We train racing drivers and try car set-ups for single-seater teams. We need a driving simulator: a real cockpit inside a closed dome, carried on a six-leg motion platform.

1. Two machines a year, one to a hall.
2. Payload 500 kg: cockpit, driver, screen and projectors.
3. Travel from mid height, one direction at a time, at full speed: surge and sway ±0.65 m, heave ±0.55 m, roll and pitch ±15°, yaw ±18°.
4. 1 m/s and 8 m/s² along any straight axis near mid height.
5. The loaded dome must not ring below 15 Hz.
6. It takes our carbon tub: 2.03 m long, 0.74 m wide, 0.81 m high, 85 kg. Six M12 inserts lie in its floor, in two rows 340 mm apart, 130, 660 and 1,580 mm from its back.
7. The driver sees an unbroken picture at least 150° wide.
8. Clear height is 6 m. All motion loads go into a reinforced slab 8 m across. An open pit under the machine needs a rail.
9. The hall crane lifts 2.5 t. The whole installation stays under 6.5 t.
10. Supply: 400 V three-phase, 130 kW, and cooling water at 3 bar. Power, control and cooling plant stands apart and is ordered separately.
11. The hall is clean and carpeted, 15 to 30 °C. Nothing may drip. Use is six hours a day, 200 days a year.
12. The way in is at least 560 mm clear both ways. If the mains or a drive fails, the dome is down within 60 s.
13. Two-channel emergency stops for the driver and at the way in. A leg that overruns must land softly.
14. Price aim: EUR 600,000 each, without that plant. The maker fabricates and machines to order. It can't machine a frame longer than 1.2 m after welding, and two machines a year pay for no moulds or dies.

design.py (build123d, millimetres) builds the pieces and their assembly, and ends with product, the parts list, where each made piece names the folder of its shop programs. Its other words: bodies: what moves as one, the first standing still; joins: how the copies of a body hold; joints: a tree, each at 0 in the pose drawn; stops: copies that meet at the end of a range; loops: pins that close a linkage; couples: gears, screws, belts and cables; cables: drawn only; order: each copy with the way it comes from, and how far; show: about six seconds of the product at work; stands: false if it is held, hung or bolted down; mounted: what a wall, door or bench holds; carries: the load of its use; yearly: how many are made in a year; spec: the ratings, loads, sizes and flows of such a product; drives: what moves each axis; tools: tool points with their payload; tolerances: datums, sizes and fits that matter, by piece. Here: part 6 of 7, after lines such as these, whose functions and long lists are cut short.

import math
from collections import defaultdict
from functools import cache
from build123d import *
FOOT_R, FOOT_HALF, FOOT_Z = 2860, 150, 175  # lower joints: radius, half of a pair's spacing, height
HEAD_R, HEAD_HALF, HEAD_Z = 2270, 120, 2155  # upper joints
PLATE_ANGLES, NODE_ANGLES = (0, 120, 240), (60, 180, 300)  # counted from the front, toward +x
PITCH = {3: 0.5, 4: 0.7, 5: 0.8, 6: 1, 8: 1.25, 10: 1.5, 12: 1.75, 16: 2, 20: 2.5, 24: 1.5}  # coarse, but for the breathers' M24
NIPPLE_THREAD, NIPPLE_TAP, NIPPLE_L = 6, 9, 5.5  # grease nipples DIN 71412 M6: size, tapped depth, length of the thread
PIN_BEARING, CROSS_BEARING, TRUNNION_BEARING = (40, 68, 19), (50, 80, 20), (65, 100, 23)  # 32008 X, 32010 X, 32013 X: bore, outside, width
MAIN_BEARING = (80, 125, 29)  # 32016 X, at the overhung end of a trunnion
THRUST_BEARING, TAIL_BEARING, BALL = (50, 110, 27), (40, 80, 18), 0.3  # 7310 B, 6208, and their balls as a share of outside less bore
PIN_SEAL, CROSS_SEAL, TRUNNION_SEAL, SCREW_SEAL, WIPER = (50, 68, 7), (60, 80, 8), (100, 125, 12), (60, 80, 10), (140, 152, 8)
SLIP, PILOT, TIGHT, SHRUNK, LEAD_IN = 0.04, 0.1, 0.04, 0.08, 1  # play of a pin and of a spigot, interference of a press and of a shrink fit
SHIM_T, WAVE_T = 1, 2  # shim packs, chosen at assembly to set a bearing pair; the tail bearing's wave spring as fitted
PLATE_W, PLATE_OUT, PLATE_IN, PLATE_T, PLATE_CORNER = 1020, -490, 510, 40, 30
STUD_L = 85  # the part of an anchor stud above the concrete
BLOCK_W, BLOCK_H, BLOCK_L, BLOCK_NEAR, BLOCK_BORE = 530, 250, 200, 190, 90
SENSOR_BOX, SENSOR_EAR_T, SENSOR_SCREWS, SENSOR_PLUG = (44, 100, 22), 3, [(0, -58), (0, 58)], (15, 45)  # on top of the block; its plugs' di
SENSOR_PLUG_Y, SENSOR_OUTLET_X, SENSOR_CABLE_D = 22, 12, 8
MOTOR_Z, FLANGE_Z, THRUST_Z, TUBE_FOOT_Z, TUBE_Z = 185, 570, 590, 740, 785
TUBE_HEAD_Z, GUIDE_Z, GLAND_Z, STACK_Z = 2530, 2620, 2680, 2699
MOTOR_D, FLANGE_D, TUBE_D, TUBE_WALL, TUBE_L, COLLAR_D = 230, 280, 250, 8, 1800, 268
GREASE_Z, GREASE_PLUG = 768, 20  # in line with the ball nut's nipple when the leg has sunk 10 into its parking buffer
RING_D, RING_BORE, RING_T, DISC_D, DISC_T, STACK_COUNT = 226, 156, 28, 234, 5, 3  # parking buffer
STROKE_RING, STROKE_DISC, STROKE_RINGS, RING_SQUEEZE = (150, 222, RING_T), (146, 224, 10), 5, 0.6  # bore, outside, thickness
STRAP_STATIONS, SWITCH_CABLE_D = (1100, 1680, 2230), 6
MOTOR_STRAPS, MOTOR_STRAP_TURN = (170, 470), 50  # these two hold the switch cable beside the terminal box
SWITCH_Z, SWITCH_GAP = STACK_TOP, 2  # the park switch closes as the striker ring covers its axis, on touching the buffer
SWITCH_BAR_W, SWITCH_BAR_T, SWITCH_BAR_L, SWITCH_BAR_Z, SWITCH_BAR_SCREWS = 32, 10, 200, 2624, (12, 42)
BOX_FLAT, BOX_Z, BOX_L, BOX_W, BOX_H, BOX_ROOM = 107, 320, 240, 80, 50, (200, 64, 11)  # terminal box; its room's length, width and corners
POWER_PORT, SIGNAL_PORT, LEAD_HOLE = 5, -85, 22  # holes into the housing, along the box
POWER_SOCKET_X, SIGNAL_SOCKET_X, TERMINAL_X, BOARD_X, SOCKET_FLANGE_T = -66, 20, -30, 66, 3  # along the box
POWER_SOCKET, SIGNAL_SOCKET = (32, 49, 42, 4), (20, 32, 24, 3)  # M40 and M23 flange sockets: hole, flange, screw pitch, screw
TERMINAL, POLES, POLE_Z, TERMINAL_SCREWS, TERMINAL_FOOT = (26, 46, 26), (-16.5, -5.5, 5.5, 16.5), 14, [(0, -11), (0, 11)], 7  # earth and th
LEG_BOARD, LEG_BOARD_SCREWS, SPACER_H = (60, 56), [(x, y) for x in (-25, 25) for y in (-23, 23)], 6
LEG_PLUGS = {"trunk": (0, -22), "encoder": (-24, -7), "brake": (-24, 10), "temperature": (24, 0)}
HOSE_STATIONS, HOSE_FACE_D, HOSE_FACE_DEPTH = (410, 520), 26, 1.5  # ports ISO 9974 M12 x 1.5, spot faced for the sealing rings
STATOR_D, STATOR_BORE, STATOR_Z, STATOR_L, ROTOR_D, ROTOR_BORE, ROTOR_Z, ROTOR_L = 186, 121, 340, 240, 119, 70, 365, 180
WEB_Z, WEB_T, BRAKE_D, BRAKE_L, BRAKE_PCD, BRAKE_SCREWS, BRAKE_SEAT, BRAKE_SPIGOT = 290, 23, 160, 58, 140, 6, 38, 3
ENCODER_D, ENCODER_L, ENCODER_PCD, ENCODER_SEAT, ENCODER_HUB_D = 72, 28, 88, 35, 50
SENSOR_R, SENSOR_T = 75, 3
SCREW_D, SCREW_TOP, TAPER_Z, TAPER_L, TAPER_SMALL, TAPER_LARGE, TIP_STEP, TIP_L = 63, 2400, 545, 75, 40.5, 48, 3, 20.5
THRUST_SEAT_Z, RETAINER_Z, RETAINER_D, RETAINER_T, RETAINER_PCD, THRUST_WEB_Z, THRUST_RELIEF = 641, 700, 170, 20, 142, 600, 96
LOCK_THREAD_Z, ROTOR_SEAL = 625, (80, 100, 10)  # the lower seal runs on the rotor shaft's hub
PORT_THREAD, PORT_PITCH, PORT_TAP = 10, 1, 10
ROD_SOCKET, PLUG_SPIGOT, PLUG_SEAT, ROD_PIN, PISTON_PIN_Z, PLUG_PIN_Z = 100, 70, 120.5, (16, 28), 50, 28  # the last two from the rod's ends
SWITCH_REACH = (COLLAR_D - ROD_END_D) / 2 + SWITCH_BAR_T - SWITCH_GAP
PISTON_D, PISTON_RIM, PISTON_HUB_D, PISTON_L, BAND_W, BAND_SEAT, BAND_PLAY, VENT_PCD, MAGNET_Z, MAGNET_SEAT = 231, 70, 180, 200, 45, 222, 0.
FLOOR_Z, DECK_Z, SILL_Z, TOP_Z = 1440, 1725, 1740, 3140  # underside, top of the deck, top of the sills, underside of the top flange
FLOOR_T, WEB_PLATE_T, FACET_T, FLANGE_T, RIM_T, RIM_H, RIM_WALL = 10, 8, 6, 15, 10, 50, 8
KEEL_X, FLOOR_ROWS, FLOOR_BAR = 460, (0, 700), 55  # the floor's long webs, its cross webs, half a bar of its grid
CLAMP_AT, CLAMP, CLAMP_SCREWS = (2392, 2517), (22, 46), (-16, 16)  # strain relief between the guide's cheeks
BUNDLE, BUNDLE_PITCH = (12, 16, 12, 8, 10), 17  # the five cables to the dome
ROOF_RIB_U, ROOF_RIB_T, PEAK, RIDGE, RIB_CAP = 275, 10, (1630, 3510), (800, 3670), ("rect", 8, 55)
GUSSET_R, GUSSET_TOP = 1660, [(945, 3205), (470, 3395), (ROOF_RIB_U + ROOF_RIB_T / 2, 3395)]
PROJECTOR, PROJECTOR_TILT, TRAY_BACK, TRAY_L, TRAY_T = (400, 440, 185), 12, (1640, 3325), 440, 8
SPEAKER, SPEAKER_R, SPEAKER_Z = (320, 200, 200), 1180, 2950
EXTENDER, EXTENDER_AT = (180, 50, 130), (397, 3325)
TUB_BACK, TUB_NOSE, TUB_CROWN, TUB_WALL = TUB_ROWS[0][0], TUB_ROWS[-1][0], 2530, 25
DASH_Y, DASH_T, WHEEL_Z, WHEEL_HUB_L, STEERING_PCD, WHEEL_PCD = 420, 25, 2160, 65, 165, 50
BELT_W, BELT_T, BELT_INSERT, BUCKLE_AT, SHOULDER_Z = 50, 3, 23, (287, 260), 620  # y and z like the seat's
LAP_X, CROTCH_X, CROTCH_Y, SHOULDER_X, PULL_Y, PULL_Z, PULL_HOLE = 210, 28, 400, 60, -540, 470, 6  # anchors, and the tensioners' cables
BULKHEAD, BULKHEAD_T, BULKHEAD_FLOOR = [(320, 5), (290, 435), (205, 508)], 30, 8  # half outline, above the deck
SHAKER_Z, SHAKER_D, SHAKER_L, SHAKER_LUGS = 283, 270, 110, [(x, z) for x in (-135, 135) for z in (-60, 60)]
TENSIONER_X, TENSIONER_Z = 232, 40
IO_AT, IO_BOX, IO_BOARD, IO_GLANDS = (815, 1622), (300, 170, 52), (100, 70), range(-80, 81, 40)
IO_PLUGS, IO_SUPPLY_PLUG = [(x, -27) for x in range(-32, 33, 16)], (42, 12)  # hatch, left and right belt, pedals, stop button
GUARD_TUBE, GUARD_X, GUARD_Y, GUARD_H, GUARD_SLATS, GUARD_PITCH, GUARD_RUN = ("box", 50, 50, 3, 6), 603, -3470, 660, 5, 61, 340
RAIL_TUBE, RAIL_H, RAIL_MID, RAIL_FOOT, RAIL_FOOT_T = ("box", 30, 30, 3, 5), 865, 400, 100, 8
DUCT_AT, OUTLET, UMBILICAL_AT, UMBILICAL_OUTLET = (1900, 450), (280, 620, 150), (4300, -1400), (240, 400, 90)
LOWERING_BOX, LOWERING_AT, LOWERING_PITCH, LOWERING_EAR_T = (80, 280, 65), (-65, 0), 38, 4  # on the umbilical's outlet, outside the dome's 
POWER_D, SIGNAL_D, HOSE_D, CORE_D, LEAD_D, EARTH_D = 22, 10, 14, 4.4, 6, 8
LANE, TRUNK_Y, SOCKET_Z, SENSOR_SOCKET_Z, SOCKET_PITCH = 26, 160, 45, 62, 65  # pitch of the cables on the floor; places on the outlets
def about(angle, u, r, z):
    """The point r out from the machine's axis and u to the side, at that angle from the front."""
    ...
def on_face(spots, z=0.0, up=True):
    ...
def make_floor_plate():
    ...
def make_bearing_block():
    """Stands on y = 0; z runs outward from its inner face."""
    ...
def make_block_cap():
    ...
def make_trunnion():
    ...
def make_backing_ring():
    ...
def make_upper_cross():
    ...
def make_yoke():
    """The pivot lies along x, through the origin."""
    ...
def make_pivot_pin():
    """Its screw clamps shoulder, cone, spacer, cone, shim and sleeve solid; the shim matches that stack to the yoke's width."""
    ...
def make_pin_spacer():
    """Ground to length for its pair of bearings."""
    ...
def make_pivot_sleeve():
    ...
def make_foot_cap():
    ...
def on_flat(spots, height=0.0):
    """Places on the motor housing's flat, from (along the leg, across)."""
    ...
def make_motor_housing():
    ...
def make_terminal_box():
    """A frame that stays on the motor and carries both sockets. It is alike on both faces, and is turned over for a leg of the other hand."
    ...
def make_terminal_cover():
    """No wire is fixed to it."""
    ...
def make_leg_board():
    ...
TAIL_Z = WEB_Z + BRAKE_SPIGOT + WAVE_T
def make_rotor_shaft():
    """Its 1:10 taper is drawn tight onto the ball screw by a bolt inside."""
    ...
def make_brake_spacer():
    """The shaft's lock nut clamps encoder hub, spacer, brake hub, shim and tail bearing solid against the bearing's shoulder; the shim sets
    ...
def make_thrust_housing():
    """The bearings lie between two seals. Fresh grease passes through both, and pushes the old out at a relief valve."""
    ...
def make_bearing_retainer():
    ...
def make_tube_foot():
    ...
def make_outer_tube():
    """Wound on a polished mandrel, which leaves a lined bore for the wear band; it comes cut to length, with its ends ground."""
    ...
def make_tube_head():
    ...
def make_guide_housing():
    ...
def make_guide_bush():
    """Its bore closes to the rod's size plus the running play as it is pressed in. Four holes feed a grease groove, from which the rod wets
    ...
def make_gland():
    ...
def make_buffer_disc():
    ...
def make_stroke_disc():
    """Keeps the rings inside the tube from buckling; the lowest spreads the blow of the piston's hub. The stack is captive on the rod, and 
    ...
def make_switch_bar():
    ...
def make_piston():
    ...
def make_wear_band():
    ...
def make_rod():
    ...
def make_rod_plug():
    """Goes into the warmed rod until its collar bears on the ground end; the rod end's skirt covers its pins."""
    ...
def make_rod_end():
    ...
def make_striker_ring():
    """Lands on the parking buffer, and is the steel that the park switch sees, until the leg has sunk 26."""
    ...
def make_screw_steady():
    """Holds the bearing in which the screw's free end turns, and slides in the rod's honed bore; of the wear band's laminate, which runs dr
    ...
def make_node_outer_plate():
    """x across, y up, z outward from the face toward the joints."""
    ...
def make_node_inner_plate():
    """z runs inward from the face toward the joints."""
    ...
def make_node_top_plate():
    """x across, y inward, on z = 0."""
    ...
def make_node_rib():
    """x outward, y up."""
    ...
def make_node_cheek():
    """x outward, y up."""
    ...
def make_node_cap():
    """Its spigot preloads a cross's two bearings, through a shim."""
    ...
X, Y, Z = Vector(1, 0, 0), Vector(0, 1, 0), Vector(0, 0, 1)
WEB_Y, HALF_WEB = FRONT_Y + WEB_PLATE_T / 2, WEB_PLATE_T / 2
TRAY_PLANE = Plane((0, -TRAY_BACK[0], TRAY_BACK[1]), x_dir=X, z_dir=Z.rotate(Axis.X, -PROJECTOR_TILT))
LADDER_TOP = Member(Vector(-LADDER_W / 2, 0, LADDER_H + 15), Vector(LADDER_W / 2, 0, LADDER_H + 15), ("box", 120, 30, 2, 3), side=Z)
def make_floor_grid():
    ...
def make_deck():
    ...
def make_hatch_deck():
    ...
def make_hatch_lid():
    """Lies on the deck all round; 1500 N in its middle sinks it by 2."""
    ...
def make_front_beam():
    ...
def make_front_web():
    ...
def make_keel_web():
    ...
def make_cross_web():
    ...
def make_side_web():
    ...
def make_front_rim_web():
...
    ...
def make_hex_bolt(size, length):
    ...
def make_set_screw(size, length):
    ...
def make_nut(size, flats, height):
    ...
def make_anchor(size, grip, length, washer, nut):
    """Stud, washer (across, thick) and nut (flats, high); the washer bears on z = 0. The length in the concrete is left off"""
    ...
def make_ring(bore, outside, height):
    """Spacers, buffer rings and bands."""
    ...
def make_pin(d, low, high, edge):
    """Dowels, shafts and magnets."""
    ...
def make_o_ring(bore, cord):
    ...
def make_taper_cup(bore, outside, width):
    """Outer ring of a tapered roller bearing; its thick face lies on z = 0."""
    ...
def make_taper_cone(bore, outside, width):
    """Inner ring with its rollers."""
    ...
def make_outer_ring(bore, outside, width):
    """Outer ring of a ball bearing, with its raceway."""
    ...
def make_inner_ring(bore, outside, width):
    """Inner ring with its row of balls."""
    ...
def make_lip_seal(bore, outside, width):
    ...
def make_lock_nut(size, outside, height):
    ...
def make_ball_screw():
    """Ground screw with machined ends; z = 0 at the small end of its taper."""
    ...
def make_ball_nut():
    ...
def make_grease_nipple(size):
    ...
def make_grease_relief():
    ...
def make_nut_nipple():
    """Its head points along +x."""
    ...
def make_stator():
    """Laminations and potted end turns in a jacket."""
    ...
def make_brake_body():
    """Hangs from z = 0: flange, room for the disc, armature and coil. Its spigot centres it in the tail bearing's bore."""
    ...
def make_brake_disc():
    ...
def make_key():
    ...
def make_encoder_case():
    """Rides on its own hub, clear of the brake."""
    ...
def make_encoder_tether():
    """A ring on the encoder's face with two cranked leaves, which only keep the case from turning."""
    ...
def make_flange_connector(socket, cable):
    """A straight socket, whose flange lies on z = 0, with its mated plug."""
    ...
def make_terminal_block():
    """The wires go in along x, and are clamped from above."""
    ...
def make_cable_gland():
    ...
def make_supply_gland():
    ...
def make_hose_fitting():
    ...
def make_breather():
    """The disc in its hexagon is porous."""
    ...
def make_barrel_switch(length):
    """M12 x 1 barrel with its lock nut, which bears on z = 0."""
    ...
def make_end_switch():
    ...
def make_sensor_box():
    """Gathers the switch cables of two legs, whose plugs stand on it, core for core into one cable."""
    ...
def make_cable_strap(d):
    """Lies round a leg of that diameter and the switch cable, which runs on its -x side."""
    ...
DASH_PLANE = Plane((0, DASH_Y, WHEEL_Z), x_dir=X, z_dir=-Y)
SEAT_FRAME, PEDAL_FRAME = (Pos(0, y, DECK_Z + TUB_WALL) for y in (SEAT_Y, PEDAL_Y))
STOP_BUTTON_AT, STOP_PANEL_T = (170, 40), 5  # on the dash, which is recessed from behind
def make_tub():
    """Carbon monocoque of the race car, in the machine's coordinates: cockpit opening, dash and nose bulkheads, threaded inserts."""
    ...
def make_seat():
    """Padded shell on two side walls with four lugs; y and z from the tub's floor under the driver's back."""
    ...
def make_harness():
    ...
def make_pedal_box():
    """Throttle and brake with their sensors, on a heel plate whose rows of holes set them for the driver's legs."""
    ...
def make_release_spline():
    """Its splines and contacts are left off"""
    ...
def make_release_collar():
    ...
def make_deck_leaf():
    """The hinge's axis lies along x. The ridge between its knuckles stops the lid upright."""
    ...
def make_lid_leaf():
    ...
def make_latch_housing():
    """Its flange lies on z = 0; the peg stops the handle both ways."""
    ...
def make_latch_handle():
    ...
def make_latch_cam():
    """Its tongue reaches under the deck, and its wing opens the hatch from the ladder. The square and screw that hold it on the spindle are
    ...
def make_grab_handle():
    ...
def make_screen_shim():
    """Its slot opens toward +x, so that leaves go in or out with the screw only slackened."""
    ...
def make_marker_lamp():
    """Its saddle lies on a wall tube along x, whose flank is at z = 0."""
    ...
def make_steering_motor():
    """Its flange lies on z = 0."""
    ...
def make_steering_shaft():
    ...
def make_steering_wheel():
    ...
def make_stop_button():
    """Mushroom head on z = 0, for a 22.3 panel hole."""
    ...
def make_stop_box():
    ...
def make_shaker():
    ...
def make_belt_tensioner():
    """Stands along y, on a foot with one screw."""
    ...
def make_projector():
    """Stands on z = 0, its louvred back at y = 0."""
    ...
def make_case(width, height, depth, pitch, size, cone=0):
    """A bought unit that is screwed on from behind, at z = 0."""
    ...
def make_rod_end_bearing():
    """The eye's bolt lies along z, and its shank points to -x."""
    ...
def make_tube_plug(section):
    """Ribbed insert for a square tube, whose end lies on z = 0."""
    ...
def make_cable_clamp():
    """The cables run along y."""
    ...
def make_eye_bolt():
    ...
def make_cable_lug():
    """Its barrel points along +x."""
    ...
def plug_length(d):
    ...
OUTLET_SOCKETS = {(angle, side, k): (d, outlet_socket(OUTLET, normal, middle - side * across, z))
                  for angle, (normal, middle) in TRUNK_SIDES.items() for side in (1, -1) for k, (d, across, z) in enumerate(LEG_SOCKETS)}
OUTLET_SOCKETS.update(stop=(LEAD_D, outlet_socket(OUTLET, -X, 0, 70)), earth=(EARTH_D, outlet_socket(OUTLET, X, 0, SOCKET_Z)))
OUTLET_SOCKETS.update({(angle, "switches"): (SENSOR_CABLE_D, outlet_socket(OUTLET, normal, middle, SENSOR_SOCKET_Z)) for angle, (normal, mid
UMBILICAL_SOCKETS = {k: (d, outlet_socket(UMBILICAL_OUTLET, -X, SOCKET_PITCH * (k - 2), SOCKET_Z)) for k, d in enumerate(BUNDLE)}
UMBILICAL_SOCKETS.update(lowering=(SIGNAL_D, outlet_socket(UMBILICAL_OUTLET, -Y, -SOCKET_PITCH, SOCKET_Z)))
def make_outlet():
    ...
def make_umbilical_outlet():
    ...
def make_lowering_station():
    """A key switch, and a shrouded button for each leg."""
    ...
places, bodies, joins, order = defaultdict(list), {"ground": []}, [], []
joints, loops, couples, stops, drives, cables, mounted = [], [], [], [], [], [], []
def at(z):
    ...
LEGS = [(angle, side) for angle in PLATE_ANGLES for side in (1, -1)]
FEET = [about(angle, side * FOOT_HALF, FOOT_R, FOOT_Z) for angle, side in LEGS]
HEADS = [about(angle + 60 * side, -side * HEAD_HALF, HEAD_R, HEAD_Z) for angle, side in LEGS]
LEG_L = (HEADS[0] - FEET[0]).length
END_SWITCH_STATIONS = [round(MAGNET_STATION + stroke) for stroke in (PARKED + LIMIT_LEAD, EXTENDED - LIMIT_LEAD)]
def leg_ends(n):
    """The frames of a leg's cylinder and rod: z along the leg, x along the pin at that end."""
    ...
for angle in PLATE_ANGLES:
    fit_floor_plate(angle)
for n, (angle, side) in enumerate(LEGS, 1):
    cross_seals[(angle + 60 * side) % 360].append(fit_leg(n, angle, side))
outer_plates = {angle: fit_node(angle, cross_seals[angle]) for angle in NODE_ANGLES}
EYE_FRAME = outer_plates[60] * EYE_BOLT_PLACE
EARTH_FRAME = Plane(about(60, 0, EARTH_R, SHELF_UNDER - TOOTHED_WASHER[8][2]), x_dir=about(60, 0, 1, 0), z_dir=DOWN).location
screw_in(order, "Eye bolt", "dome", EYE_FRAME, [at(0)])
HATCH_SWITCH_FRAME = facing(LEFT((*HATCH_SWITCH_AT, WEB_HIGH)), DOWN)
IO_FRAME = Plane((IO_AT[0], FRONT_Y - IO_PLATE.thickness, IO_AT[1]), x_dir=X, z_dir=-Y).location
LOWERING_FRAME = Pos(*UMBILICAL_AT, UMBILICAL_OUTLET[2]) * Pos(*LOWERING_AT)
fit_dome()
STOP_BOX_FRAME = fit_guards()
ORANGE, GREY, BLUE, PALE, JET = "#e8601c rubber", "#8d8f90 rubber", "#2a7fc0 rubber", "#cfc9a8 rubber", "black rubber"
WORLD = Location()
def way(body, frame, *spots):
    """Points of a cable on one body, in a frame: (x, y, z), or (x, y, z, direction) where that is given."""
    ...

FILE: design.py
def cable(d, finish, *ways):
    points, through = sum(ways, []), []
    for k, (body, spot, heading) in enumerate(points):
        if heading is None:
            heading = sum(((b[1] - a[1]).normalized() for a, b in zip(points[max(k - 1, 0):k + 1], points[max(k - 1, 0) + 1:k + 2])), Vector())
        through.append([body, list(spot), list(heading.normalized())])
    cables.append({"d": d, "finish": finish, "through": through})


def lane(trunk, offset, z):
    """A line on the floor, offset to the left of a bundle's middle."""
    spots, line = [Vector(*spot) for spot in trunk], []
    for k, spot in enumerate(spots):
        near = spots[max(k - 1, 0):k + 2]
        heading = sum(((b - a).normalized() for a, b in zip(near, near[1:])), Vector()).normalized()
        line.append((*tuple(spot + Z.cross(heading) * offset)[:2], z, heading))
    return line


def into_plug(key, sockets=OUTLET_SOCKETS, spot=DUCT_AT):
    d, place = sockets[key]
    return way("ground", Pos(*spot) * place, (0, 0, plug_length(d) + 10, -Z), (0, 0, plug_length(d) - 20, -Z))


TRUNKS = {0: [(330, -1800), (920, -1620), (1560, -1080), (DUCT_AT[0], -400), (DUCT_AT[0], -250)],
          120: [(1290, 1060), (950, 900), (1200, DUCT_AT[1] + TRUNK_Y), (1380, DUCT_AT[1] + TRUNK_Y)],
          240: [(-1100, 880), (-200, 950), (600, 480), (1200, DUCT_AT[1] - TRUNK_Y), (1380, DUCT_AT[1] - TRUNK_Y)]}
SENSOR_BOX_AT = Pos(0, -BLOCK_NEAR - BLOCK_L / 2, PLATE_T + BLOCK_H)

def wire_leg(n, angle, side):
    body, leg, plate = f"cylinder {n}", leg_ends(n)[0], Rot(0, 0, angle) * Pos(0, -FOOT_R, 0)
    flat = leg * on_flat([(0, 0)])[0]

    def to_outlet(d, number, *spots):
        """Over the floor plate, then in the bundle."""
        across = side * LANE * (number + 0.5)
        over_plate = way("ground", plate, *[(side * x, y, z, *(Vector(side * v.X, v.Y, v.Z) for v in heading)) for x, y, z, *heading in spots], (across, 820, d / 2, Y))
        return over_plate + way("ground", WORLD, *lane(TRUNKS[angle], -across, d / 2)) + into_plug((angle, side, number))

    out_of_plug = lambda x, d: way(body, flat, *[(x, -side * (BOX_W / 2 + plug_length(d) + past), BOX_H / 2, -Y * side) for past in (-20, 10)])
    cable(POWER_D, ORANGE, out_of_plug(POWER_SOCKET_X, POWER_D), to_outlet(POWER_D, 1, (400, -330, 330), (345, -335, 180), (303, -80, 52, Y), (270, 300, 52, Y), (170, 520, 53), (70, 690, 24)))
    cable(SIGNAL_D, GREY, out_of_plug(SIGNAL_SOCKET_X, SIGNAL_D), to_outlet(SIGNAL_D, 0, (270, -170, 530), (290, -290, 350), (295, -270, 130), (278, -120, 46, Y), (240, 280, 46, Y), (130, 515, 47), (40, 680, 18)))
    for k, (z, finish) in enumerate(zip(HOSE_STATIONS, ("#2559b8 rubber", "#b3202c rubber"))):  # cooling water, in and out
        cable(HOSE_D, finish, way(body, leg, (MOTOR_D / 2 - HOSE_FACE_DEPTH + 14, 0, z, X)), to_outlet(HOSE_D, 2 + k, (640 + 60 * k, 480 + 40 * k, 60), (400 + 30 * k, 630 + 30 * k, 8, Y * 0.2 - X)))

    # in the terminal box: earth and three phases from the socket to the terminal block and on to the stator, and the small screened leads to the board
    wall, clamp, overhead = -side * (BOX_W / 2 - 6), TERMINAL[0] / 2, BOX_H - 14
    plug = lambda name: way(body, flat * Pos(BOARD_X, 0), (*LEG_PLUGS[name], SPACER_H + 7.6, Z))
    along_wall = lambda y: way(body, flat, (10, side * (y - 6), overhead), (POWER_SOCKET_X + 10, side * y, overhead, -X))
    for k, (pole, y) in enumerate(zip(POLES, (-6.9, -2.3, 2.3, 6.9))):
        finish = "#6a9a2a rubber" if k == 0 else JET
        cable(CORE_D, finish, way(body, flat, (POWER_SOCKET_X - side * y - 3, wall, BOX_H / 2 - 4, Y * side), *[(TERMINAL_X - x, pole, POLE_Z, X) for x in (clamp, clamp - 8)]))
        cable(CORE_D, finish, way(body, flat, *[(TERMINAL_X + x, pole, POLE_Z, X) for x in (clamp - 8, clamp)], (POWER_PORT - 2, y, -3, -Z)),
              way(body, leg, (-86, y, BOX_Z + POWER_PORT - 3, X), (-68, y, STATOR_Z, Z)))
    cable(2, PALE, plug("temperature"), way(body, flat, (BOARD_X, 0, overhead + 6, -X), (POWER_PORT + 30, 0, overhead + 6, -X), (POWER_PORT + 5, 0, POLE_Z, -Z)),
          way(body, leg, (-88, 0, BOX_Z + POWER_PORT + 3.5, X), (-SENSOR_R, 0, STATOR_Z - SENSOR_T, Z)))
    cable(3, JET, plug("brake"), along_wall(24 + 2.5 * side), way(body, flat, (SIGNAL_PORT - 2, 5, 4, -Z)), way(body, leg, (-BRAKE_D / 2, 5, BOX_Z + SIGNAL_PORT + 2, X)))
    cable(4, GREY, plug("encoder"), along_wall(24 - 2.5 * side), way(body, flat, (SIGNAL_PORT - 6, -4, 4, -Z)),
          way(body, leg, (-BRAKE_D / 2, -4, WEB_Z - BRAKE_L - 3), (-ENCODER_D / 2, -4, WEB_Z - BRAKE_L - 10, X)))
    cable(3.5, GREY, plug("trunk"), way(body, flat, (BOARD_X - 20, -17, overhead - 6, -X), (SIGNAL_SOCKET_X, wall, BOX_H / 2, -Y * side)))

    # the switches' own cable: from the box on the block, in an arch that the joint's swing draws on, and up the leg
    under_straps, (lower, upper) = -TUBE_D / 2 - SWITCH_CABLE_D / 2 - 1, END_SWITCH_STATIONS
    on_tube = lambda *stations: way(body, leg, *[(under_straps, 0, z, Z) for z in stations])
    beside_box, over_flange = leg * Rot(0, 0, side * MOTOR_STRAP_TURN), -FLANGE_D / 2 - SWITCH_CABLE_D - 1
    cable(SWITCH_CABLE_D, GREY, way("ground", plate * SENSOR_BOX_AT, (0, side * SENSOR_PLUG_Y, SENSOR_BOX[2] + SENSOR_PLUG[1], Z), (side * 80, 90, 270)),
          way(body, beside_box, (-185, 0, MOTOR_STRAPS[0] - 70, X), *[(-MOTOR_D / 2 - SWITCH_CABLE_D / 2 - 1, 0, z, Z) for z in (MOTOR_STRAPS[0] - 10, MOTOR_STRAPS[1] + 10)], (over_flange, 0, FLANGE_Z - 20, Z)),
          way(body, leg * Rot(0, 0, side * MOTOR_STRAP_TURN / 2), (over_flange - 3, 0, (FLANGE_Z + TUBE_Z) / 2)), way(body, leg, (over_flange, 0, TUBE_Z, Z)), on_tube(lower - 20))
    cable(SWITCH_CABLE_D, JET, on_tube(lower + 20, *STRAP_STATIONS[:2], upper - 20))
    cable(SWITCH_CABLE_D, JET, on_tube(upper + 20, STRAP_STATIONS[2], 2400),
          way(body, leg, (-144, 0, TUBE_HEAD_Z), (-160, 0, SWITCH_BAR_Z), (-222, 0, SWITCH_Z - 35, Z), (-COLLAR_D / 2 - SWITCH_BAR_T - 44, 0, SWITCH_Z, X)))


def wire_sensor_box(angle):
    """Down the block's outer face, under its right cap, over the motor's cables and into the middle of the bundle."""
    plate, lying = Rot(0, 0, angle) * Pos(0, -FOOT_R, 0), PLATE_T + SENSOR_CABLE_D / 2 + 1
    cable(SENSOR_CABLE_D, GREY, way("ground", plate * SENSOR_BOX_AT, (SENSOR_OUTLET_X, -SENSOR_BOX[1] / 2, SENSOR_BOX[2] / 2, -Y)),
          way("ground", plate, (20, -400, 298), (38, -432, 230, -Z), (60, -420, 105), (FOOT_HALF, -412, 58, X), (275, -405, 75), (375, -290, lying, Y), (335, -60, lying, Y), (305, 270, lying + 5, Y),
              (245, 400, 78), (150, 440, 66), (40, 520, lying + 5), (0, 820, SENSOR_CABLE_D / 2, Y)),
          way("ground", WORLD, *lane(TRUNKS[angle], 0, SENSOR_CABLE_D / 2)), into_plug((angle, "switches")))


def umbilical(k):
    """One of five cables from the floor outlet, round a loop that the dome's travel draws on, over the guide, through the clamp and in at the right node's window."""
    u, node, side = BUNDLE_PITCH * (k - 2), Rot(0, 0, 60), UMBILICAL_AT[0] - UMBILICAL_OUTLET[0] / 2 + 20
    y = UMBILICAL_AT[1] + LANE * (k - 2)
    hanging = [(x, -1330 + u, z + 12 * (k - 2)) for x, z in ((4350, 520), (3900, 805), (3160, 1090), (2740, 1420), (2480, 1840))]
    return (backwards(into_plug(k, UMBILICAL_SOCKETS, UMBILICAL_AT))
            + way("ground", WORLD, (side - 350 - 20 * k, y - 300, 8, -Y), (side + 100, y - 620 - 50 * k, 8, X), (side + 900, y - 620 - 50 * k, 8, X),
                  (side + 1300 + 24 * k, y - 230, 8, Y), (side + 850, y + 70, 130, Z * 0.5 - X), *hanging)
            + way("dome", node, *[(u, -r, z) for r, z in ((2682, 2280), (2630, 2397), (2543, 2483))], *[(u, -CLAMP_AT[0] + y, CLAMP_AT[1], Y) for y in (-40, CLAMP[0] / 2)], (u, -2250, 2500)))


def to_deck(k):
    """Down inside the right node to the deck beside the tub."""
    u = BUNDLE_PITCH * (k - 2)
    return way("dome", Rot(0, 0, 60), (u, -1880, 2400), (u, -1640, 2000), (u, -1400, DECK_Z + 14, Y))


def from_gland(k):
    """Out of the cockpit box, in a loop, and up over the deck's edge."""
    x, y, z = IO_GLANDS[k], -IO_BOX[1] / 2, IO_BOX[2] / 2
    return way("dome", IO_FRAME, (*IO_PLUGS[k], SPACER_H + 8, Z - Y + X * x / 100), (x, y + 10, z, -Y), (x, y - 22, z, -Y), (x, y - 46, z + 24, Z), (x, y - 22, z + 48, Y), (x, -y + 10, z + 48, Y), (x, DECK_Z - IO_AT[1] + 45, 10, -Z))


def backwards(points):
    return [(body, spot, None if heading is None else -heading) for body, spot, heading in reversed(points)]


def to_nose(x, y):
    """Along the deck and in at the tub's nose."""
    return way("dome", WORLD, (660 + x, -380, DECK_Z + 10, Y), (560 + x, 700, DECK_Z + 10, Y), (400 + x, 1300, DECK_Z + 80), (130 + x, 1430, 1980 + y), (x, TUB_NOSE + 20, WHEEL_Z - 80 + y, -Y))


def wire_dome():
    on_dome = lambda *spots: way("dome", WORLD, *spots)
    side_wall, height = IO_BOX[0] / 2, IO_BOX[2] / 2
    cable(BUNDLE[0], PALE, umbilical(0), to_deck(0)[:2], on_dome((1180, -790, DECK_Z + 75), (1060, -860, DECK_Z + 30)),  # both 24 V rails, stop circuit and data
          way("dome", IO_FRAME, (side_wall + 86, 60, height, -Y), (side_wall + 26, 0, height, -X), (side_wall - 10, 0, height, -X), (*IO_SUPPLY_PLUG, SPACER_H + 12, -X - Z * 0.3)))
    cable(BUNDLE[1], JET, umbilical(1), to_deck(1), to_nose(0, 40), on_dome((0, DASH_Y + DASH_T + 260, WHEEL_Z, -Y)))  # steering motor and its encoder
    cable(6, JET, way("steering wheel", DASH_PLANE.location * at(STEERING_SHAFT[1]), (0, 0, 0, Z), (0, 0, WHEEL_HUB_L - HUB_SOCKET, Z)))  # display and paddles, from the slip ring to the release's contacts
    cable(BUNDLE[2], "#b3402c rubber", umbilical(2), to_deck(2), on_dome((700, -760, DECK_Z + 10, -X), (440, -790, DECK_Z + 40), (330, -880, 1930), (SHAKER_D / 2, TUB_BACK - BULKHEAD_T - 60, DECK_Z + SHAKER_Z, -X)))
    cable(LEAD_D, GREY, from_gland(0)[:3], on_dome((705, -880, 1490, -X), (655, -878, 1510), (625, WEB_Y, 1530, Y), (570, -670, 1540), (KEEL_X, -620, 1540, -X), (-KEEL_X, -260, 1540, -X), (-560, -150, 1570)),
          way("dome", HATCH_SWITCH_FRAME, (0, 0, 44, -Z)))
    drum_y, drum_z = TUB_BACK - BULKHEAD_T - 28, DECK_Z + TENSIONER_Z
    cable(LEAD_D, BLUE, from_gland(1), on_dome((660, -790, DECK_Z + 30), (420, -820, DECK_Z + 20), (TENSIONER_X, drum_y - 32, DECK_Z + 30, -X), (19 - TENSIONER_X, drum_y, drum_z + 35, -X)))
    cable(LEAD_D, BLUE, from_gland(2), on_dome((680, -750, DECK_Z + 30), (420, -805, DECK_Z + 50), (TENSIONER_X + 19, drum_y, drum_z + 35, -X)))
    cable(LEAD_D, GREY, from_gland(3), to_nose(-40, -30), way("dome", PEDAL_FRAME, (0, 0, 60, -Y)))
    cable(LEAD_D, PALE, from_gland(4), to_nose(40, 0), on_dome((140, 850, WHEEL_Z), (STOP_BUTTON_AT[0], DASH_Y + 55, WHEEL_Z + STOP_BUTTON_AT[1], -Y)))
    for side in (1, -1):  # Bowden cables: each sheath ends in the tub's wall, and its wire draws a shoulder belt down and back, between anchor and driver
        x, z = side * SHOULDER_X, DECK_Z + PULL_Z
        cable(PULL_HOLE - 1, GREY, on_dome((side * TENSIONER_X, drum_y, drum_z + 190, Z), (side * 215, drum_y - 12, z - 75), (side * 120, drum_y - 32, z - 5), (x, TUB_BACK - BULKHEAD_T - 5, z, Y), (x, TUB_BACK + TUB_WALL + 5, z, Y),
                                           (x, TUB_BACK + 65, z + 12), (x, PULL_Y, DECK_Z + TUB_WALL + SHOULDER_Z - BELT_T / 2)))

    # mains and video: up to the splitter on the roof, on to each projector and speaker
    left, right = EXTENDER_AT[0] - EXTENDER[0] / 2, EXTENDER_AT[0] + EXTENDER[0] / 2
    middle = -GUSSET_R - WEB_PLATE_T / 2 - EXTENDER[1] / 2
    for k, finish, z in ((4, BLUE, 3285), (3, PALE, 3260)):
        up = way("dome", Rot(0, 0, 60), (BUNDLE_PITCH * (k - 2), -1960, 2750), (-200 + 17 * k, -1720, 3030))
        cable(BUNDLE[k], finish, umbilical(k), up, on_dome((850, -1400, z - 210), (560, -1540, z - 20), (555, -GUSSET_R + 10, z, -Y), (right, middle - 10, z + 18, -X)))
    back = lambda angle, x: way("dome", Rot(0, 0, angle) * TRAY_PLANE.location, (x, 0, TRAY_T / 2 + 110, Y))
    cable(7, BLUE, on_dome((left + 70, middle - EXTENDER[1] / 2, EXTENDER_AT[1] + 30, -Y), (ROOF_RIB_U, -1800, 3420, -X), (110, -1760, 3450)), back(0, 60))
    for side, start in ((1, on_dome((right, middle, EXTENDER_AT[1] + 30, X))), (-1, backwards(back(0, -60)) + on_dome((-110, -1760, 3450), (-ROOF_RIB_U, -1800, 3400, -X)))):
        along_rim = [tuple(about(side * a, 0, r, 3245)) for a, r in ((20, 1870), (30, 1945), (42, 1935))]
        cable(7, BLUE, start, on_dome(*along_rim), way("dome", Rot(0, 0, side * 60), (-side * ROOF_RIB_U, -1880, 3380), (-side * 110, -1780, 3450)), back(side * 60, -side * 60))
        tray = Rot(0, 0, side * 60) * TRAY_PLANE.location
        cable(7, BLUE, way("dome", tray, (side * 120, 0, 55, -Y), (side * 120, -55, 0, -Z), (side * 125, -10, -70)),
              way("dome", Rot(0, 0, side * 60), (side * 220, -1540, 3090), (side * 350, -1460, 2995), (side * 390, -SPEAKER_R - SPEAKER[0] / 2, SPEAKER_Z + 20, Y)))

    # the shock cord that takes the bundle's weight (it stretches by half), the dome's earth lead, the hall's stop button and the lowering station
    cable(5, PALE, way("dome", EYE_FRAME, (0, 0, 36, Z)), way("ground", WORLD, (2370, -1350, 1780), (3200, -1300, 1120), (3900, -1290, 830), (UMBILICAL_AT[0] + 200, -1300, 400), (UMBILICAL_AT[0], -1300, UMBILICAL_OUTLET[2], -Z)))
    cable(EARTH_D, JET, way("dome", EARTH_FRAME, (28, 0, 4.5, X), (110, 0, 120)),
          way("ground", WORLD, (2310, -1330, 1750), (2265, -1330, 1180), (2230, -1310, 450), (2130, -1130, 40, (-1, 1.2, -0.4)), (2000, -900, 5, Y), (2120, -600, 5, X + Y), (2480, -360, 5, X + Y * 0.5),
              (2680, 80, 5, Y), (2350, 430, 20, -X)), into_plug("earth"))
    cable(LEAD_D, GREY, way("ground", Pos((STOP_BOX_FRAME * at(20)).position), (0, 0, -36, -Z), (0, 0, -600, -Z)),
          way("ground", WORLD, (-1280, -100, 4, Y), (-1000, 380, 4, X + Y * 0.3), (0, 420, 4, X), (1290, DUCT_AT[1], 30, X)), into_plug("stop"))
    cable(SIGNAL_D, GREY, way("ground", LOWERING_FRAME, (0, -LOWERING_BOX[1] / 2, LOWERING_BOX[2] / 2, -Y), (0, -275, 15), (SOCKET_PITCH, -345, -20, X)), into_plug("lowering", UMBILICAL_SOCKETS, UMBILICAL_AT))


for n, (angle, side) in enumerate(LEGS, 1):
    wire_leg(n, angle, side)
for angle in PLATE_ANGLES:
    wire_sensor_box(angle)
wire_dome()


# ================================================================ the product
# 42CrMo4 is bought quenched and tempered, 650 MPa yield.
AL, AL_SHEET, S355, CRMO, BEARING_STEEL = "aluminium 6061-T6", "aluminium 5052-H32", "structural steel S355", "alloy steel 42CrMo4", "bearing steel 100Cr6"
BLACK, CARBON, DARK_STEEL = "#242424 paint", "#332d24 paint", "blackened steel"


def made(folder, material, finish, **more):
    return {"folder": folder, "material": material, "finish": finish, **more}


def bought(name, material, finish, grams, **more):
    return {"bought": name, "material": material, "finish": finish, "grams": grams, **more}


def thread(male, d, pitch, start, end):
    return {"male": male, "d": d, "pitch": pitch, "from": list(start), "to": list(end)}


def threads_at(spots, size, depth):
    return [thread(False, size, PITCH[size], spot.position, (spot * at(-depth)).position) for spot in spots]


NIPPLE_THREADS = [thread(True, NIPPLE_THREAD, PITCH[NIPPLE_THREAD], (0, 0, 0), (0, 0, -NIPPLE_L))]
PORT_THREADS = [thread(True, PORT_THREAD, PORT_PITCH, (0, 0, 0), (0, 0, -NIPPLE_L))]
SCREW_THREADS = [thread(True, 50, 1.5, (0, 0, LOCK_THREAD_Z - TAPER_Z), (0, 0, THRUST_SEAT_Z + 2 - TAPER_Z)),
                 *threads_at(on_face([(0, 0)], up=False), 12, 36), *threads_at(on_face([(0, 0)], SCREW_TOP + TIP_L - TAPER_Z), 16, 36)]


def pose(heave, surge=0, sway=0, roll=0, pitch=0, yaw=0, steering=0):
    """The six strokes that put the dome there: the car's nose points to +y."""
    move = Pos(sway, surge, HEAD_Z + heave) * Rot(pitch, roll, yaw) * Pos(0, 0, -HEAD_Z)
    strokes = [((move * Pos(head)).position - foot).length - LEG_L for foot, head in zip(FEET, HEADS)]
    return {"steering": steering, **{f"leg {n}.slide": round(stroke) for n, stroke in enumerate(strokes, 1)}}


if __name__ == "__main__":
    assembly = Compound(children=[
        *[place * make_floor_plate() for place in places["Floor plate"]],  # Floor plate
        *[place * make_bearing_block() for place in places["Bearing block"]],  # Bearing block
        *[place * make_block_cap() for place in places["Block cap"]],  # Block cap
        *[place * make_trunnion() for place in places["Trunnion"]],  # Trunnion
        *[place * make_upper_cross() for place in places["Upper cross"]],  # Upper cross
        *[place * make_yoke() for place in places["Yoke"]],  # Yoke
        *[place * make_pivot_pin() for place in places["Pivot pin"]],  # Pivot pin
        *[place * make_pivot_sleeve() for place in places["Pivot sleeve"]],  # Pivot sleeve
        *[place * make_foot_cap() for place in places["Foot cap"]],  # Foot cap
        *[place * make_motor_housing() for place in places["Motor housing"]],  # Motor housing
        *[place * make_terminal_cover() for place in places["Terminal cover"]],  # Terminal cover
        *[place * make_terminal_box() for place in places["Terminal box"]],  # Terminal box
        *[place * make_thrust_housing() for place in places["Thrust housing"]],  # Thrust housing
        *[place * make_tube_foot() for place in places["Tube foot"]],  # Tube foot
        *[place * make_tube_head() for place in places["Tube head"]],  # Tube head
        *[place * make_guide_housing() for place in places["Guide housing"]],  # Guide housing
        *[place * make_rod_end() for place in places["Rod end"]],  # Rod end
        *[place * make_node_outer_plate() for place in places["Node outer plate"]],  # Node outer plate
        *[place * make_node_inner_plate() for place in places["Node inner plate"]],  # Node inner plate
        *[place * make_node_top_plate() for place in places["Node top plate"]],  # Node top plate
        *[place * make_node_rib() for place in places["Node rib"]],  # Node rib
        *[place * make_node_cap() for place in places["Node cap"]],  # Node cap
        *[place * make_node_cheek() for place in places["Node cheek"]],  # Node cheek
        *[place * make_bearing_retainer() for place in places["Bearing retainer"]],  # Bearing retainer
        *[place * make_gland() for place in places["Gland"]],  # Gland
        *[place * make_buffer_disc() for place in places["Buffer disc"]],  # Buffer disc
        *[place * make_stroke_disc() for place in places["Stroke disc"]],  # Stroke disc
        *[place * make_switch_bar() for place in places["Switch bar"]],  # Switch bar
        *[place * make_outer_tube() for place in places["Outer tube"]],  # Outer tube
        *[place * make_leg_board() for place in places["Leg board"]],  # Leg board
        *[place * make_rotor_shaft() for place in places["Rotor shaft"]],  # Rotor shaft
        *[place * make_brake_spacer() for place in places["Brake spacer"]],  # Brake spacer
        *[place * make_guide_bush() for place in places["Guide bush"]],  # Guide bush
        *[place * make_piston() for place in places["Piston"]],  # Piston
        *[place * make_rod() for place in places["Rod"]],  # Rod
        *[place * make_rod_plug() for place in places["Rod plug"]],  # Rod plug
        *[place * make_screw_steady() for place in places["Screw steady"]],  # Screw steady
        *[place * make_taper_cup(*PIN_BEARING) for place in places["Pin bearing outer ring"]],  # Pin bearing outer ring
        *[place * make_taper_cone(*PIN_BEARING) for place in places["Pin bearing inner ring"]],  # Pin bearing inner ring
        *[place * make_taper_cup(*CROSS_BEARING) for place in places["Cross bearing outer ring"]],  # Cross bearing outer ring
        *[place * make_taper_cone(*CROSS_BEARING) for place in places["Cross bearing inner ring"]],  # Cross bearing inner ring
        *[place * make_taper_cup(*MAIN_BEARING) for place in places["Main bearing outer ring"]],  # Main bearing outer ring
        *[place * make_taper_cone(*MAIN_BEARING) for place in places["Main bearing inner ring"]],  # Main bearing inner ring
        *[place * make_taper_cup(*TRUNNION_BEARING) for place in places["Trunnion bearing outer ring"]],  # Trunnion bearing outer ring
        *[place * make_taper_cone(*TRUNNION_BEARING) for place in places["Trunnion bearing inner ring"]],  # Trunnion bearing inner ring
        *[place * make_outer_ring(*THRUST_BEARING) for place in places["Thrust bearing outer ring"]],  # Thrust bearing outer ring
        *[place * make_inner_ring(*THRUST_BEARING) for place in places["Thrust bearing inner ring"]],  # Thrust bearing inner ring
        *[place * make_outer_ring(*TAIL_BEARING) for place in places["Tail bearing outer ring"]],  # Tail bearing outer ring
        *[place * make_inner_ring(*TAIL_BEARING) for place in places["Tail bearing inner ring"]],  # Tail bearing inner ring
        *[place * make_lip_seal(*PIN_SEAL) for place in places["Pin seal"]],  # Pin seal
        *[place * make_lip_seal(*CROSS_SEAL) for place in places["Cross seal"]],  # Cross seal
        *[place * make_lip_seal(*TRUNNION_SEAL) for place in places["Trunnion seal"]],  # Trunnion seal
        *[place * make_lip_seal(*SCREW_SEAL) for place in places["Screw seal"]],  # Screw seal
        *[place * make_lip_seal(*ROTOR_SEAL) for place in places["Rotor seal"]],  # Rotor seal
        *[place * make_lip_seal(*WIPER) for place in places["Rod wiper"]],  # Rod wiper
        *[place * make_lock_nut(65, 85, 17) for place in places["Lock nut M65"]],  # Lock nut M65
        *[place * make_lock_nut(50, 70, 14) for place in places["Lock nut M50"]],  # Lock nut M50
        *[place * make_lock_nut(35, 53, 11) for place in places["Lock nut M35"]],  # Lock nut M35
        *[place * make_ring(40.1, 49.9, SHIM_T) for place in places["Pin shim"]],  # Pin shim
        *[place * make_ring(72, 79.8, SHIM_T) for place in places["Cross shim"]],  # Cross shim
        *[place * make_ring(90.2, 109.8, SHIM_T) for place in places["Thrust shim"]],  # Thrust shim
        *[place * make_ring(40.1, 49.9, TAIL_Z - WEB_Z) for place in places["Brake shim"]],  # Brake shim
        *[place * make_ring(71, 79, WAVE_T) for place in places["Wave spring"]],  # Wave spring
        *[place * make_set_screw(GREASE_PLUG, 10) for place in places["Grease plug"]],  # Grease plug
        *[place * make_grease_nipple(NIPPLE_THREAD) for place in places["Grease nipple"]],  # Grease nipple
        *[place * make_grease_nipple(PORT_THREAD) for place in places["Thrust nipple"]],  # Thrust nipple
        *[place * make_grease_relief() for place in places["Grease relief"]],  # Grease relief
        *[place * make_nut_nipple() for place in places["Nut nipple"]],  # Nut nipple
        *[place * make_ring(MAGNET_SEAT + PILOT, PISTON_D, PISTON_RIM - MAGNET_Z) for place in places["Magnet ring"]],  # Magnet ring
        *[place * make_eye_bolt() for place in places["Eye bolt"]],  # Eye bolt
        *[place * make_cable_lug() for place in places["Earth lug"]],  # Earth lug
        *[place * make_pin(20, 0, 50, 2) for place in places["Dowel 20x50"]],  # Dowel 20x50
        *[place * make_ball_screw() for place in places["Ball screw"]],  # Ball screw
        *[place * make_ball_nut() for place in places["Ball nut"]],  # Ball nut
        *[place * make_stator() for place in places["Motor stator"]],  # Motor stator
        *[place * make_ring(ROTOR_BORE, ROTOR_D, ROTOR_L) for place in places["Motor rotor"]],  # Motor rotor
        *[place * make_brake_body() for place in places["Brake body"]],  # Brake body
        *[place * make_brake_disc() for place in places["Brake disc"]],  # Brake disc
        *[place * make_encoder_case() for place in places["Encoder case"]],  # Encoder case
        *[place * make_ring(ENCODER_SEAT + SLIP, 50, ENCODER_L) for place in places["Encoder hub"]],  # Encoder hub
        *[place * make_encoder_tether() for place in places["Encoder tether"]],  # Encoder tether
        *[place * make_pin(6, -SENSOR_T, 0, 0.3) for place in places["Winding sensor"]],  # Winding sensor
        *[place * make_ring(17, 50, 3) for place in places["Steady washer"]],  # Steady washer
        *[place * make_set_screw(8, 20) for place in places["Set screw M8x20"]],  # Set screw M8x20
        *[place * make_key() for place in places["Brake key"]],  # Brake key
        *[place * make_key() for place in places["Steering key"]],  # Steering key
        *[place * make_wear_band() for place in places["Wear band"]],  # Wear band
        *[place * make_ring(RING_BORE, RING_D, RING_T) for place in places["Buffer ring"]],  # Buffer ring
        *[place * make_ring(*STROKE_RING) for place in places["Stroke buffer"]],  # Stroke buffer
        *[place * make_flange_connector(POWER_SOCKET, POWER_D) for place in places["Power connector"]],  # Power connector
        *[place * make_flange_connector(SIGNAL_SOCKET, SIGNAL_D) for place in places["Signal connector"]],  # Signal connector
        *[place * make_terminal_block() for place in places["Terminal block"]],  # Terminal block
        *[place * make_cable_gland() for place in places["Cable gland"]],  # Cable gland
        *[place * make_hose_fitting() for place in places["Hose fitting"]],  # Hose fitting
        *[place * make_breather() for place in places["Breather"]],  # Breather
        *[place * make_barrel_switch(SWITCH_REACH) for place in places["Park switch"]],  # Park switch
        *[place * make_end_switch() for place in places["End switch"]],  # End switch
        *[place * make_sensor_box() for place in places["Sensor box"]],  # Sensor box
        *[place * make_cable_strap(TUBE_D) for place in places["Cable strap"]],  # Cable strap
        *[place * make_cable_strap(MOTOR_D) for place in places["Foot strap"]],  # Foot strap
        *[place * make_ring(3.2, 6, SPACER_H) for place in places["Board spacer"]],  # Board spacer
        *[place * make_o_ring(180, 3) for place in places["Jacket O-ring"]],  # Jacket O-ring
        *[place * make_pin(ROD_PIN[0], 0, ROD_PIN[1], 1.6) for place in places["Dowel 16x28"]],  # Dowel 16x28
        *[place * make_pin(16, 0, 50, 1.6) for place in places["Dowel 16x50"]],  # Dowel 16x50

        *[place * make_pin(16, 0, 80, 1.6) for place in places["Dowel 16x80"]],  # Dowel 16x80
        *[place * make_anchor(24, PLATE_T, STUD_L, (44, 4), (36, 21.5)) for place in places["Anchor"]],  # Anchor
        *[place * make_countersunk_screw(20, 70) for place in places["Countersunk screw M20x70"]],  # Countersunk screw M20x70
        *[place * make_hex_bolt(20, 60) for place in places["Levelling screw"]],  # Levelling screw
        *[place * make_floor_grid() for place in places["Floor grid"]],  # Floor grid
        *[place * make_deck() for place in places["Deck"]],  # Deck
        *[place * make_front_beam() for place in places["Front beam"]],  # Front beam
        *[place * make_front_web() for place in places["Front web"]],  # Front web
        *[place * make_keel_web() for place in places["Keel web"]],  # Keel web
        *[place * make_cross_web() for place in places["Cross web"]],  # Cross web
        *[place * make_side_web() for place in places["Side web"]],  # Side web
        *[place * make_front_rim_web() for place in places["Front rim web"]],  # Front rim web
        *[place * make_rim_web() for place in places["Rim web"]],  # Rim web
        *[place * make_outrigger() for place in places["Outrigger"]],  # Outrigger
        *[place * make_node_outrigger() for place in places["Node outrigger"]],  # Node outrigger
        *[place * make_node_fascia() for place in places["Node fascia"]],  # Node fascia
        *[place * make_infill_fascia() for place in places["Infill fascia"]],  # Infill fascia
        *[place * make_front_sill() for place in places["Front sill"]],  # Front sill
        *[place * make_rear_sill() for place in places["Rear sill"]],  # Rear sill
        *[place * make_infill_sill() for place in places["Infill sill"]],  # Infill sill
        *[place * make_tub_arch() for place in places["Tub arch"]],  # Tub arch
        *[place * make_io_plate() for place in places["IO plate"]],  # IO plate
        *[place * make_node_shelf() for place in places["Node shelf"]],  # Node shelf
        *[place * make_node_apron() for place in places["Node apron"]],  # Node apron
        *[place * make_node_face() for place in places["Node face"]],  # Node face
        *[place * make_node_flank() for place in places["Node flank"]],  # Node flank
        *[place * make_mouth_facet() for place in places["Mouth facet"]],  # Mouth facet
        *[place * make_front_gable() for place in places["Front gable"]],  # Front gable
        *[place * make_front_spandrel() for place in places["Front spandrel"]],  # Front spandrel
        *[place * make_lower_facet() for place in places["Lower facet"]],  # Lower facet
        *[place * make_beam_web() for place in places["Beam web"]],  # Beam web
        *[place * make_beam_back() for place in places["Beam back"]],  # Beam back
        *[place * make_chin() for place in places["Chin"]],  # Chin
        *[place * make_knee_plate() for place in places["Knee plate"]],  # Knee plate
        *[place * make_bay_side() for place in places["Bay side"]],  # Bay side
        *[place * make_bar_lug() for place in places["Bar lug"]],  # Bar lug
        *[place * make_joint_flange() for place in places["Joint flange"]],  # Joint flange
        *[place * make_infill_flange() for place in places["Infill flange"]],  # Infill flange
        *[place * make_rear_spandrel() for place in places["Rear spandrel"]],  # Rear spandrel
        *[place * make_rear_gable() for place in places["Rear gable"]],  # Rear gable
        *[place * make_rear_lower_facet() for place in places["Rear lower facet"]],  # Rear lower facet
        *[place * make_skirt_facet() for place in places["Skirt facet"]],  # Skirt facet
        *[place * make_infill_gable() for place in places["Infill gable"]],  # Infill gable
        *[place * make_infill_skirt() for place in places["Infill skirt"]],  # Infill skirt
        *[place * make_front_top_flange() for place in places["Front top flange"]],  # Front top flange
        *[place * make_node_top_flange() for place in places["Node top flange"]],  # Node top flange
        *[place * make_front_rim() for place in places["Front rim"]],  # Front rim
        *[place * make_node_rim() for place in places["Node rim"]],  # Node rim
        *[place * make_front_rib() for place in places["Front rib"]],  # Front rib
        *[place * make_side_rib() for place in places["Side rib"]],  # Side rib
        *[place * make_roof_gusset() for place in places["Roof gusset"]],  # Roof gusset
        *[place * make_projector_tray() for place in places["Projector tray"]],  # Projector tray
        *[place * make_beam_shoe() for place in places["Beam shoe"]],  # Beam shoe
        *[place * make_speaker_hanger() for place in places["Speaker hanger"]],  # Speaker hanger
        *[place * make_speaker_stay() for place in places["Speaker stay"]],  # Speaker stay
        *[place * make_hanger_tube() for place in places["Hanger tube"]],  # Hanger tube
        *[place * make_waist_block() for place in places["Waist block"]],  # Waist block
        *[place * make_front_waist_tube() for place in places["Front waist tube"]],  # Front waist tube
        *[place * make_mouth_tube() for place in places["Mouth tube"]],  # Mouth tube
        *[place * make_post_tube() for place in places["Post tube"]],  # Post tube
        *[place * make_front_brace() for place in places["Front brace"]],  # Front brace
        *[place * make_front_strut() for place in places["Front strut"]],  # Front strut
        *[place * make_bay_bar() for place in places["Bay bar"]],  # Bay bar
        *[place * make_rear_waist_tube() for place in places["Rear waist tube"]],  # Rear waist tube
        *[place * make_rear_brace() for place in places["Rear brace"]],  # Rear brace
        *[place * make_rear_strut() for place in places["Rear strut"]],  # Rear strut
        *[place * make_stay_tube() for place in places["Stay tube"]],  # Stay tube
        *[place * make_infill_block() for place in places["Infill block"]],  # Infill block
        *[place * make_infill_stub() for place in places["Infill stub"]],  # Infill stub
        *[place * make_infill_tie() for place in places["Infill tie"]],  # Infill tie
        *[place * make_infill_raker() for place in places["Infill raker"]],  # Infill raker
        *[place * make_infill_riser() for place in places["Infill riser"]],  # Infill riser
        *[place * make_infill_prop() for place in places["Infill prop"]],  # Infill prop
        *[place * make_infill_leg() for place in places["Infill leg"]],  # Infill leg
        *[place * make_mouth_upstand() for place in places["Mouth upstand"]],  # Mouth upstand
        *[place * make_front_upstand() for place in places["Front upstand"]],  # Front upstand
        *[place * make_node_upstand() for place in places["Node upstand"]],  # Node upstand
        *[place * make_front_rib_cap() for place in places["Front rib cap"]],  # Front rib cap
        *[place * make_side_rib_cap() for place in places["Side rib cap"]],  # Side rib cap
        *[place * make_ridge_cap() for place in places["Ridge cap"]],  # Ridge cap
        *[place * make_roof_beam() for place in places["Roof beam"]],  # Roof beam
        *[place * make_screen_post() for place in places["Screen post"]],  # Screen post
        *[place * make_guide_bar() for place in places["Guide bar"]],  # Guide bar
        *[place * make_guard_post() for place in places["Guard post"]],  # Guard post
        *[place * make_guard_slat() for place in places["Guard slat"]],  # Guard slat
        *[place * make_guard_runner() for place in places["Guard runner"]],  # Guard runner
        *[place * make_guard_brace() for place in places["Guard brace"]],  # Guard brace
        *[place * make_ramp_rail() for place in places["Ramp rail"]],  # Ramp rail
        *[place * make_low_post() for place in places["Low post"]],  # Low post
        *[place * make_middle_post() for place in places["Middle post"]],  # Middle post
        *[place * make_high_post() for place in places["High post"]],  # High post
        *[place * make_pit_post() for place in places["Pit post"]],  # Pit post
        *[place * make_left_rail() for place in places["Left rail"]],  # Left rail
        *[place * make_right_rail() for place in places["Right rail"]],  # Right rail
        *[place * make_side_rail() for place in places["Side rail"]],  # Side rail
        *[place * make_ladder_stile() for place in places["Ladder stile"]],  # Ladder stile
        *[place * make_ladder_rung() for place in places["Ladder rung"]],  # Ladder rung
        *[place * make_ladder_top() for place in places["Ladder top"]],  # Ladder top
        *[place * make_rail_foot() for place in places["Rail foot"]],  # Rail foot
        *[place * make_screen_hanger() for place in places["Screen hanger"]],  # Screen hanger
        *[place * make_infill_top_flange() for place in places["Infill top flange"]],  # Infill top flange
        *[place * make_infill_rim() for place in places["Infill rim"]],  # Infill rim
        *[place * make_hub_plate() for place in places["Hub plate"]],  # Hub plate
        *[place * make_screen_top_rib() for place in places["Screen top rib"]],  # Screen top rib
        *[place * make_screen_ledge() for place in places["Screen ledge"]],  # Screen ledge
        *[place * make_screen_foot() for place in places["Screen foot"]],  # Screen foot
        *[place * make_bar_end() for place in places["Bar end"]],  # Bar end
        *[place * make_guide_cheek() for place in places["Guide cheek"]],  # Guide cheek
        *[place * make_io_cover() for place in places["IO cover"]],  # IO cover
        *[place * make_hoop_plate() for place in places["Hoop plate"]],  # Hoop plate
        *[place * make_wheel_hub() for place in places["Wheel hub"]],  # Wheel hub
        *[place * make_infill_upstand() for place in places["Infill upstand"]],  # Infill upstand
        *[place * make_hub_drum() for place in places["Hub drum"]],  # Hub drum
        *[place * make_screen_panel() for place in places["Screen panel"]],  # Screen panel
        *[place * make_seam_strip() for place in places["Seam strip"]],  # Seam strip
        *[place * make_roll_hoop() for place in places["Roll hoop"]],  # Roll hoop
        *[place * make_bulkhead() for place in places["Bulkhead"]],  # Bulkhead
        *[place * make_cockpit_board() for place in places["Cockpit board"]],  # Cockpit board
        *[place * make_backing_ring() for place in places["Backing ring"]],  # Backing ring
        *[place * make_pin_spacer() for place in places["Pin spacer"]],  # Pin spacer
        *[place * make_striker_ring() for place in places["Striker ring"]],  # Striker ring
        *[place * make_hatch_deck() for place in places["Hatch deck"]],  # Hatch deck
        *[place * make_hatch_lid() for place in places["Hatch lid"]],  # Hatch lid
        *[place * make_bulkhead_foot() for place in places["Bulkhead foot"]],  # Bulkhead foot
        *[place * make_tub() for place in places["Tub"]],  # Tub
        *[place * make_seat() for place in places["Seat"]],  # Seat
        *[place * make_harness() for place in places["Harness"]],  # Harness
        *[place * make_pedal_box() for place in places["Pedal box"]],  # Pedal box
        *[place * make_steering_motor() for place in places["Steering motor"]],  # Steering motor
        *[place * make_steering_shaft() for place in places["Steering shaft"]],  # Steering shaft
        *[place * make_steering_wheel() for place in places["Steering wheel"]],  # Steering wheel
        *[place * make_release_spline() for place in places["Release spline"]],  # Release spline
        *[place * make_release_collar() for place in places["Release collar"]],  # Release collar
        *[place * make_stop_button() for place in places["Stop button"]],  # Stop button
        *[place * make_nut(22, 28, 8) for place in places["Stop button nut"]],  # Stop button nut
        *[place * make_stop_button() for place in places["Stop box button"]],  # Stop box button
        *[place * make_stop_box() for place in places["Stop box"]],  # Stop box
        *[place * make_shaker() for place in places["Shaker"]],  # Shaker
        *[place * make_belt_tensioner() for place in places["Belt tensioner"]],  # Belt tensioner
        *[place * make_projector() for place in places["Projector"]],  # Projector
        *[place * make_case(*SPEAKER, 120, 8, 150) for place in places["Speaker"]],  # Speaker
        *[place * make_case(EXTENDER[0], EXTENDER[2], EXTENDER[1], 120, 6) for place in places["Video extender"]],  # Video extender
        *[place * make_rod_end_bearing() for place in places["Rod end bearing"]],  # Rod end bearing
        *[place * make_nut(16, 24, 8) for place in places["Thin nut M16"]],  # Thin nut M16
        *[place * make_cable_clamp() for place in places["Cable clamp"]],  # Cable clamp
        *[place * make_deck_leaf() for place in places["Deck leaf"]],  # Deck leaf
        *[place * make_lid_leaf() for place in places["Lid leaf"]],  # Lid leaf
        *[place * make_latch_housing() for place in places["Latch housing"]],  # Latch housing
        *[place * make_latch_handle() for place in places["Latch handle"]],  # Latch handle
        *[place * make_latch_cam() for place in places["Latch cam"]],  # Latch cam
        *[place * make_barrel_switch(FLOOR_T - 1) for place in places["Hatch switch"]],  # Hatch switch
        *[place * make_grab_handle() for place in places["Grab handle"]],  # Grab handle
        *[place * make_seam_filler() for place in places["Seam filler"]],  # Seam filler
        *[place * make_screen_shim() for place in places["Screen shim"]],  # Screen shim
        *[place * make_marker_lamp() for place in places["Marker lamp"]],  # Marker lamp
        *[place * make_supply_gland() for place in places["Supply gland"]],  # Supply gland
        *[place * make_anchor(8, RAIL_FOOT_T, 20, (16, 1.6), (13, 6.8)) for place in places["Rail anchor"]],  # Rail anchor
        *[place * make_tube_plug(RAIL_TUBE) for place in places["Rail plug"]],  # Rail plug
        *[place * make_tube_plug(GUARD_TUBE) for place in places["Guard plug"]],  # Guard plug
        *[place * make_tube_plug(LADDER_TOP.section) for place in places["Ladder plug"]],  # Ladder plug
        *[place * make_outlet() for place in places["Floor outlet"]],  # Floor outlet
        *[place * make_umbilical_outlet() for place in places["Umbilical outlet"]],  # Umbilical outlet
        *[place * make_lowering_station() for place in places["Lowering station"]],  # Lowering station
        *[place * make_cap_screw(3, 14) for place in places["Screw M3x14"]],  # Screw M3x14
        *[place * make_cap_screw(3, 10) for place in places["Screw M3x10"]],  # Screw M3x10
        *[place * make_cap_screw(4, 10) for place in places["Screw M4x10"]],  # Screw M4x10
        *[place * make_cap_screw(5, 12) for place in places["Screw M5x12"]],  # Screw M5x12
        *[place * make_cap_screw(5, 40) for place in places["Screw M5x40"]],  # Screw M5x40
        *[place * make_cap_screw(5, 60) for place in places["Screw M5x60"]],  # Screw M5x60
        *[place * make_cap_screw(6, 10) for place in places["Screw M6x10"]],  # Screw M6x10
        *[place * make_cap_screw(6, 20) for place in places["Screw M6x20"]],  # Screw M6x20
        *[place * make_cap_screw(6, 40) for place in places["Screw M6x40"]],  # Screw M6x40
        *[place * make_cap_screw(6, 60) for place in places["Screw M6x60"]],  # Screw M6x60
        *[place * make_cap_screw(8, 20) for place in places["Screw M8x20"]],  # Screw M8x20
        *[place * make_cap_screw(8, 25) for place in places["Screw M8x25"]],  # Screw M8x25
        *[place * make_cap_screw(8, 50) for place in places["Screw M8x50"]],  # Screw M8x50
        *[place * make_cap_screw(8, 75) for place in places["Screw M8x75"]],  # Screw M8x75
        *[place * make_cap_screw(8, 100) for place in places["Screw M8x100"]],  # Screw M8x100
        *[place * make_cap_screw(10, 30) for place in places["Screw M10x30"]],  # Screw M10x30
        *[place * make_cap_screw(10, 45) for place in places["Screw M10x45"]],  # Screw M10x45
        *[place * make_cap_screw(10, 55) for place in places["Screw M10x55"]],  # Screw M10x55
        *[place * make_cap_screw(10, 120) for place in places["Screw M10x120"]],  # Screw M10x120
        *[place * make_cap_screw(12, 40) for place in places["Screw M12x40"]],  # Screw M12x40
        *[place * make_cap_screw(12, 45) for place in places["Screw M12x45"]],  # Screw M12x45
        *[place * make_cap_screw(12, 50) for place in places["Screw M12x50"]],  # Screw M12x50
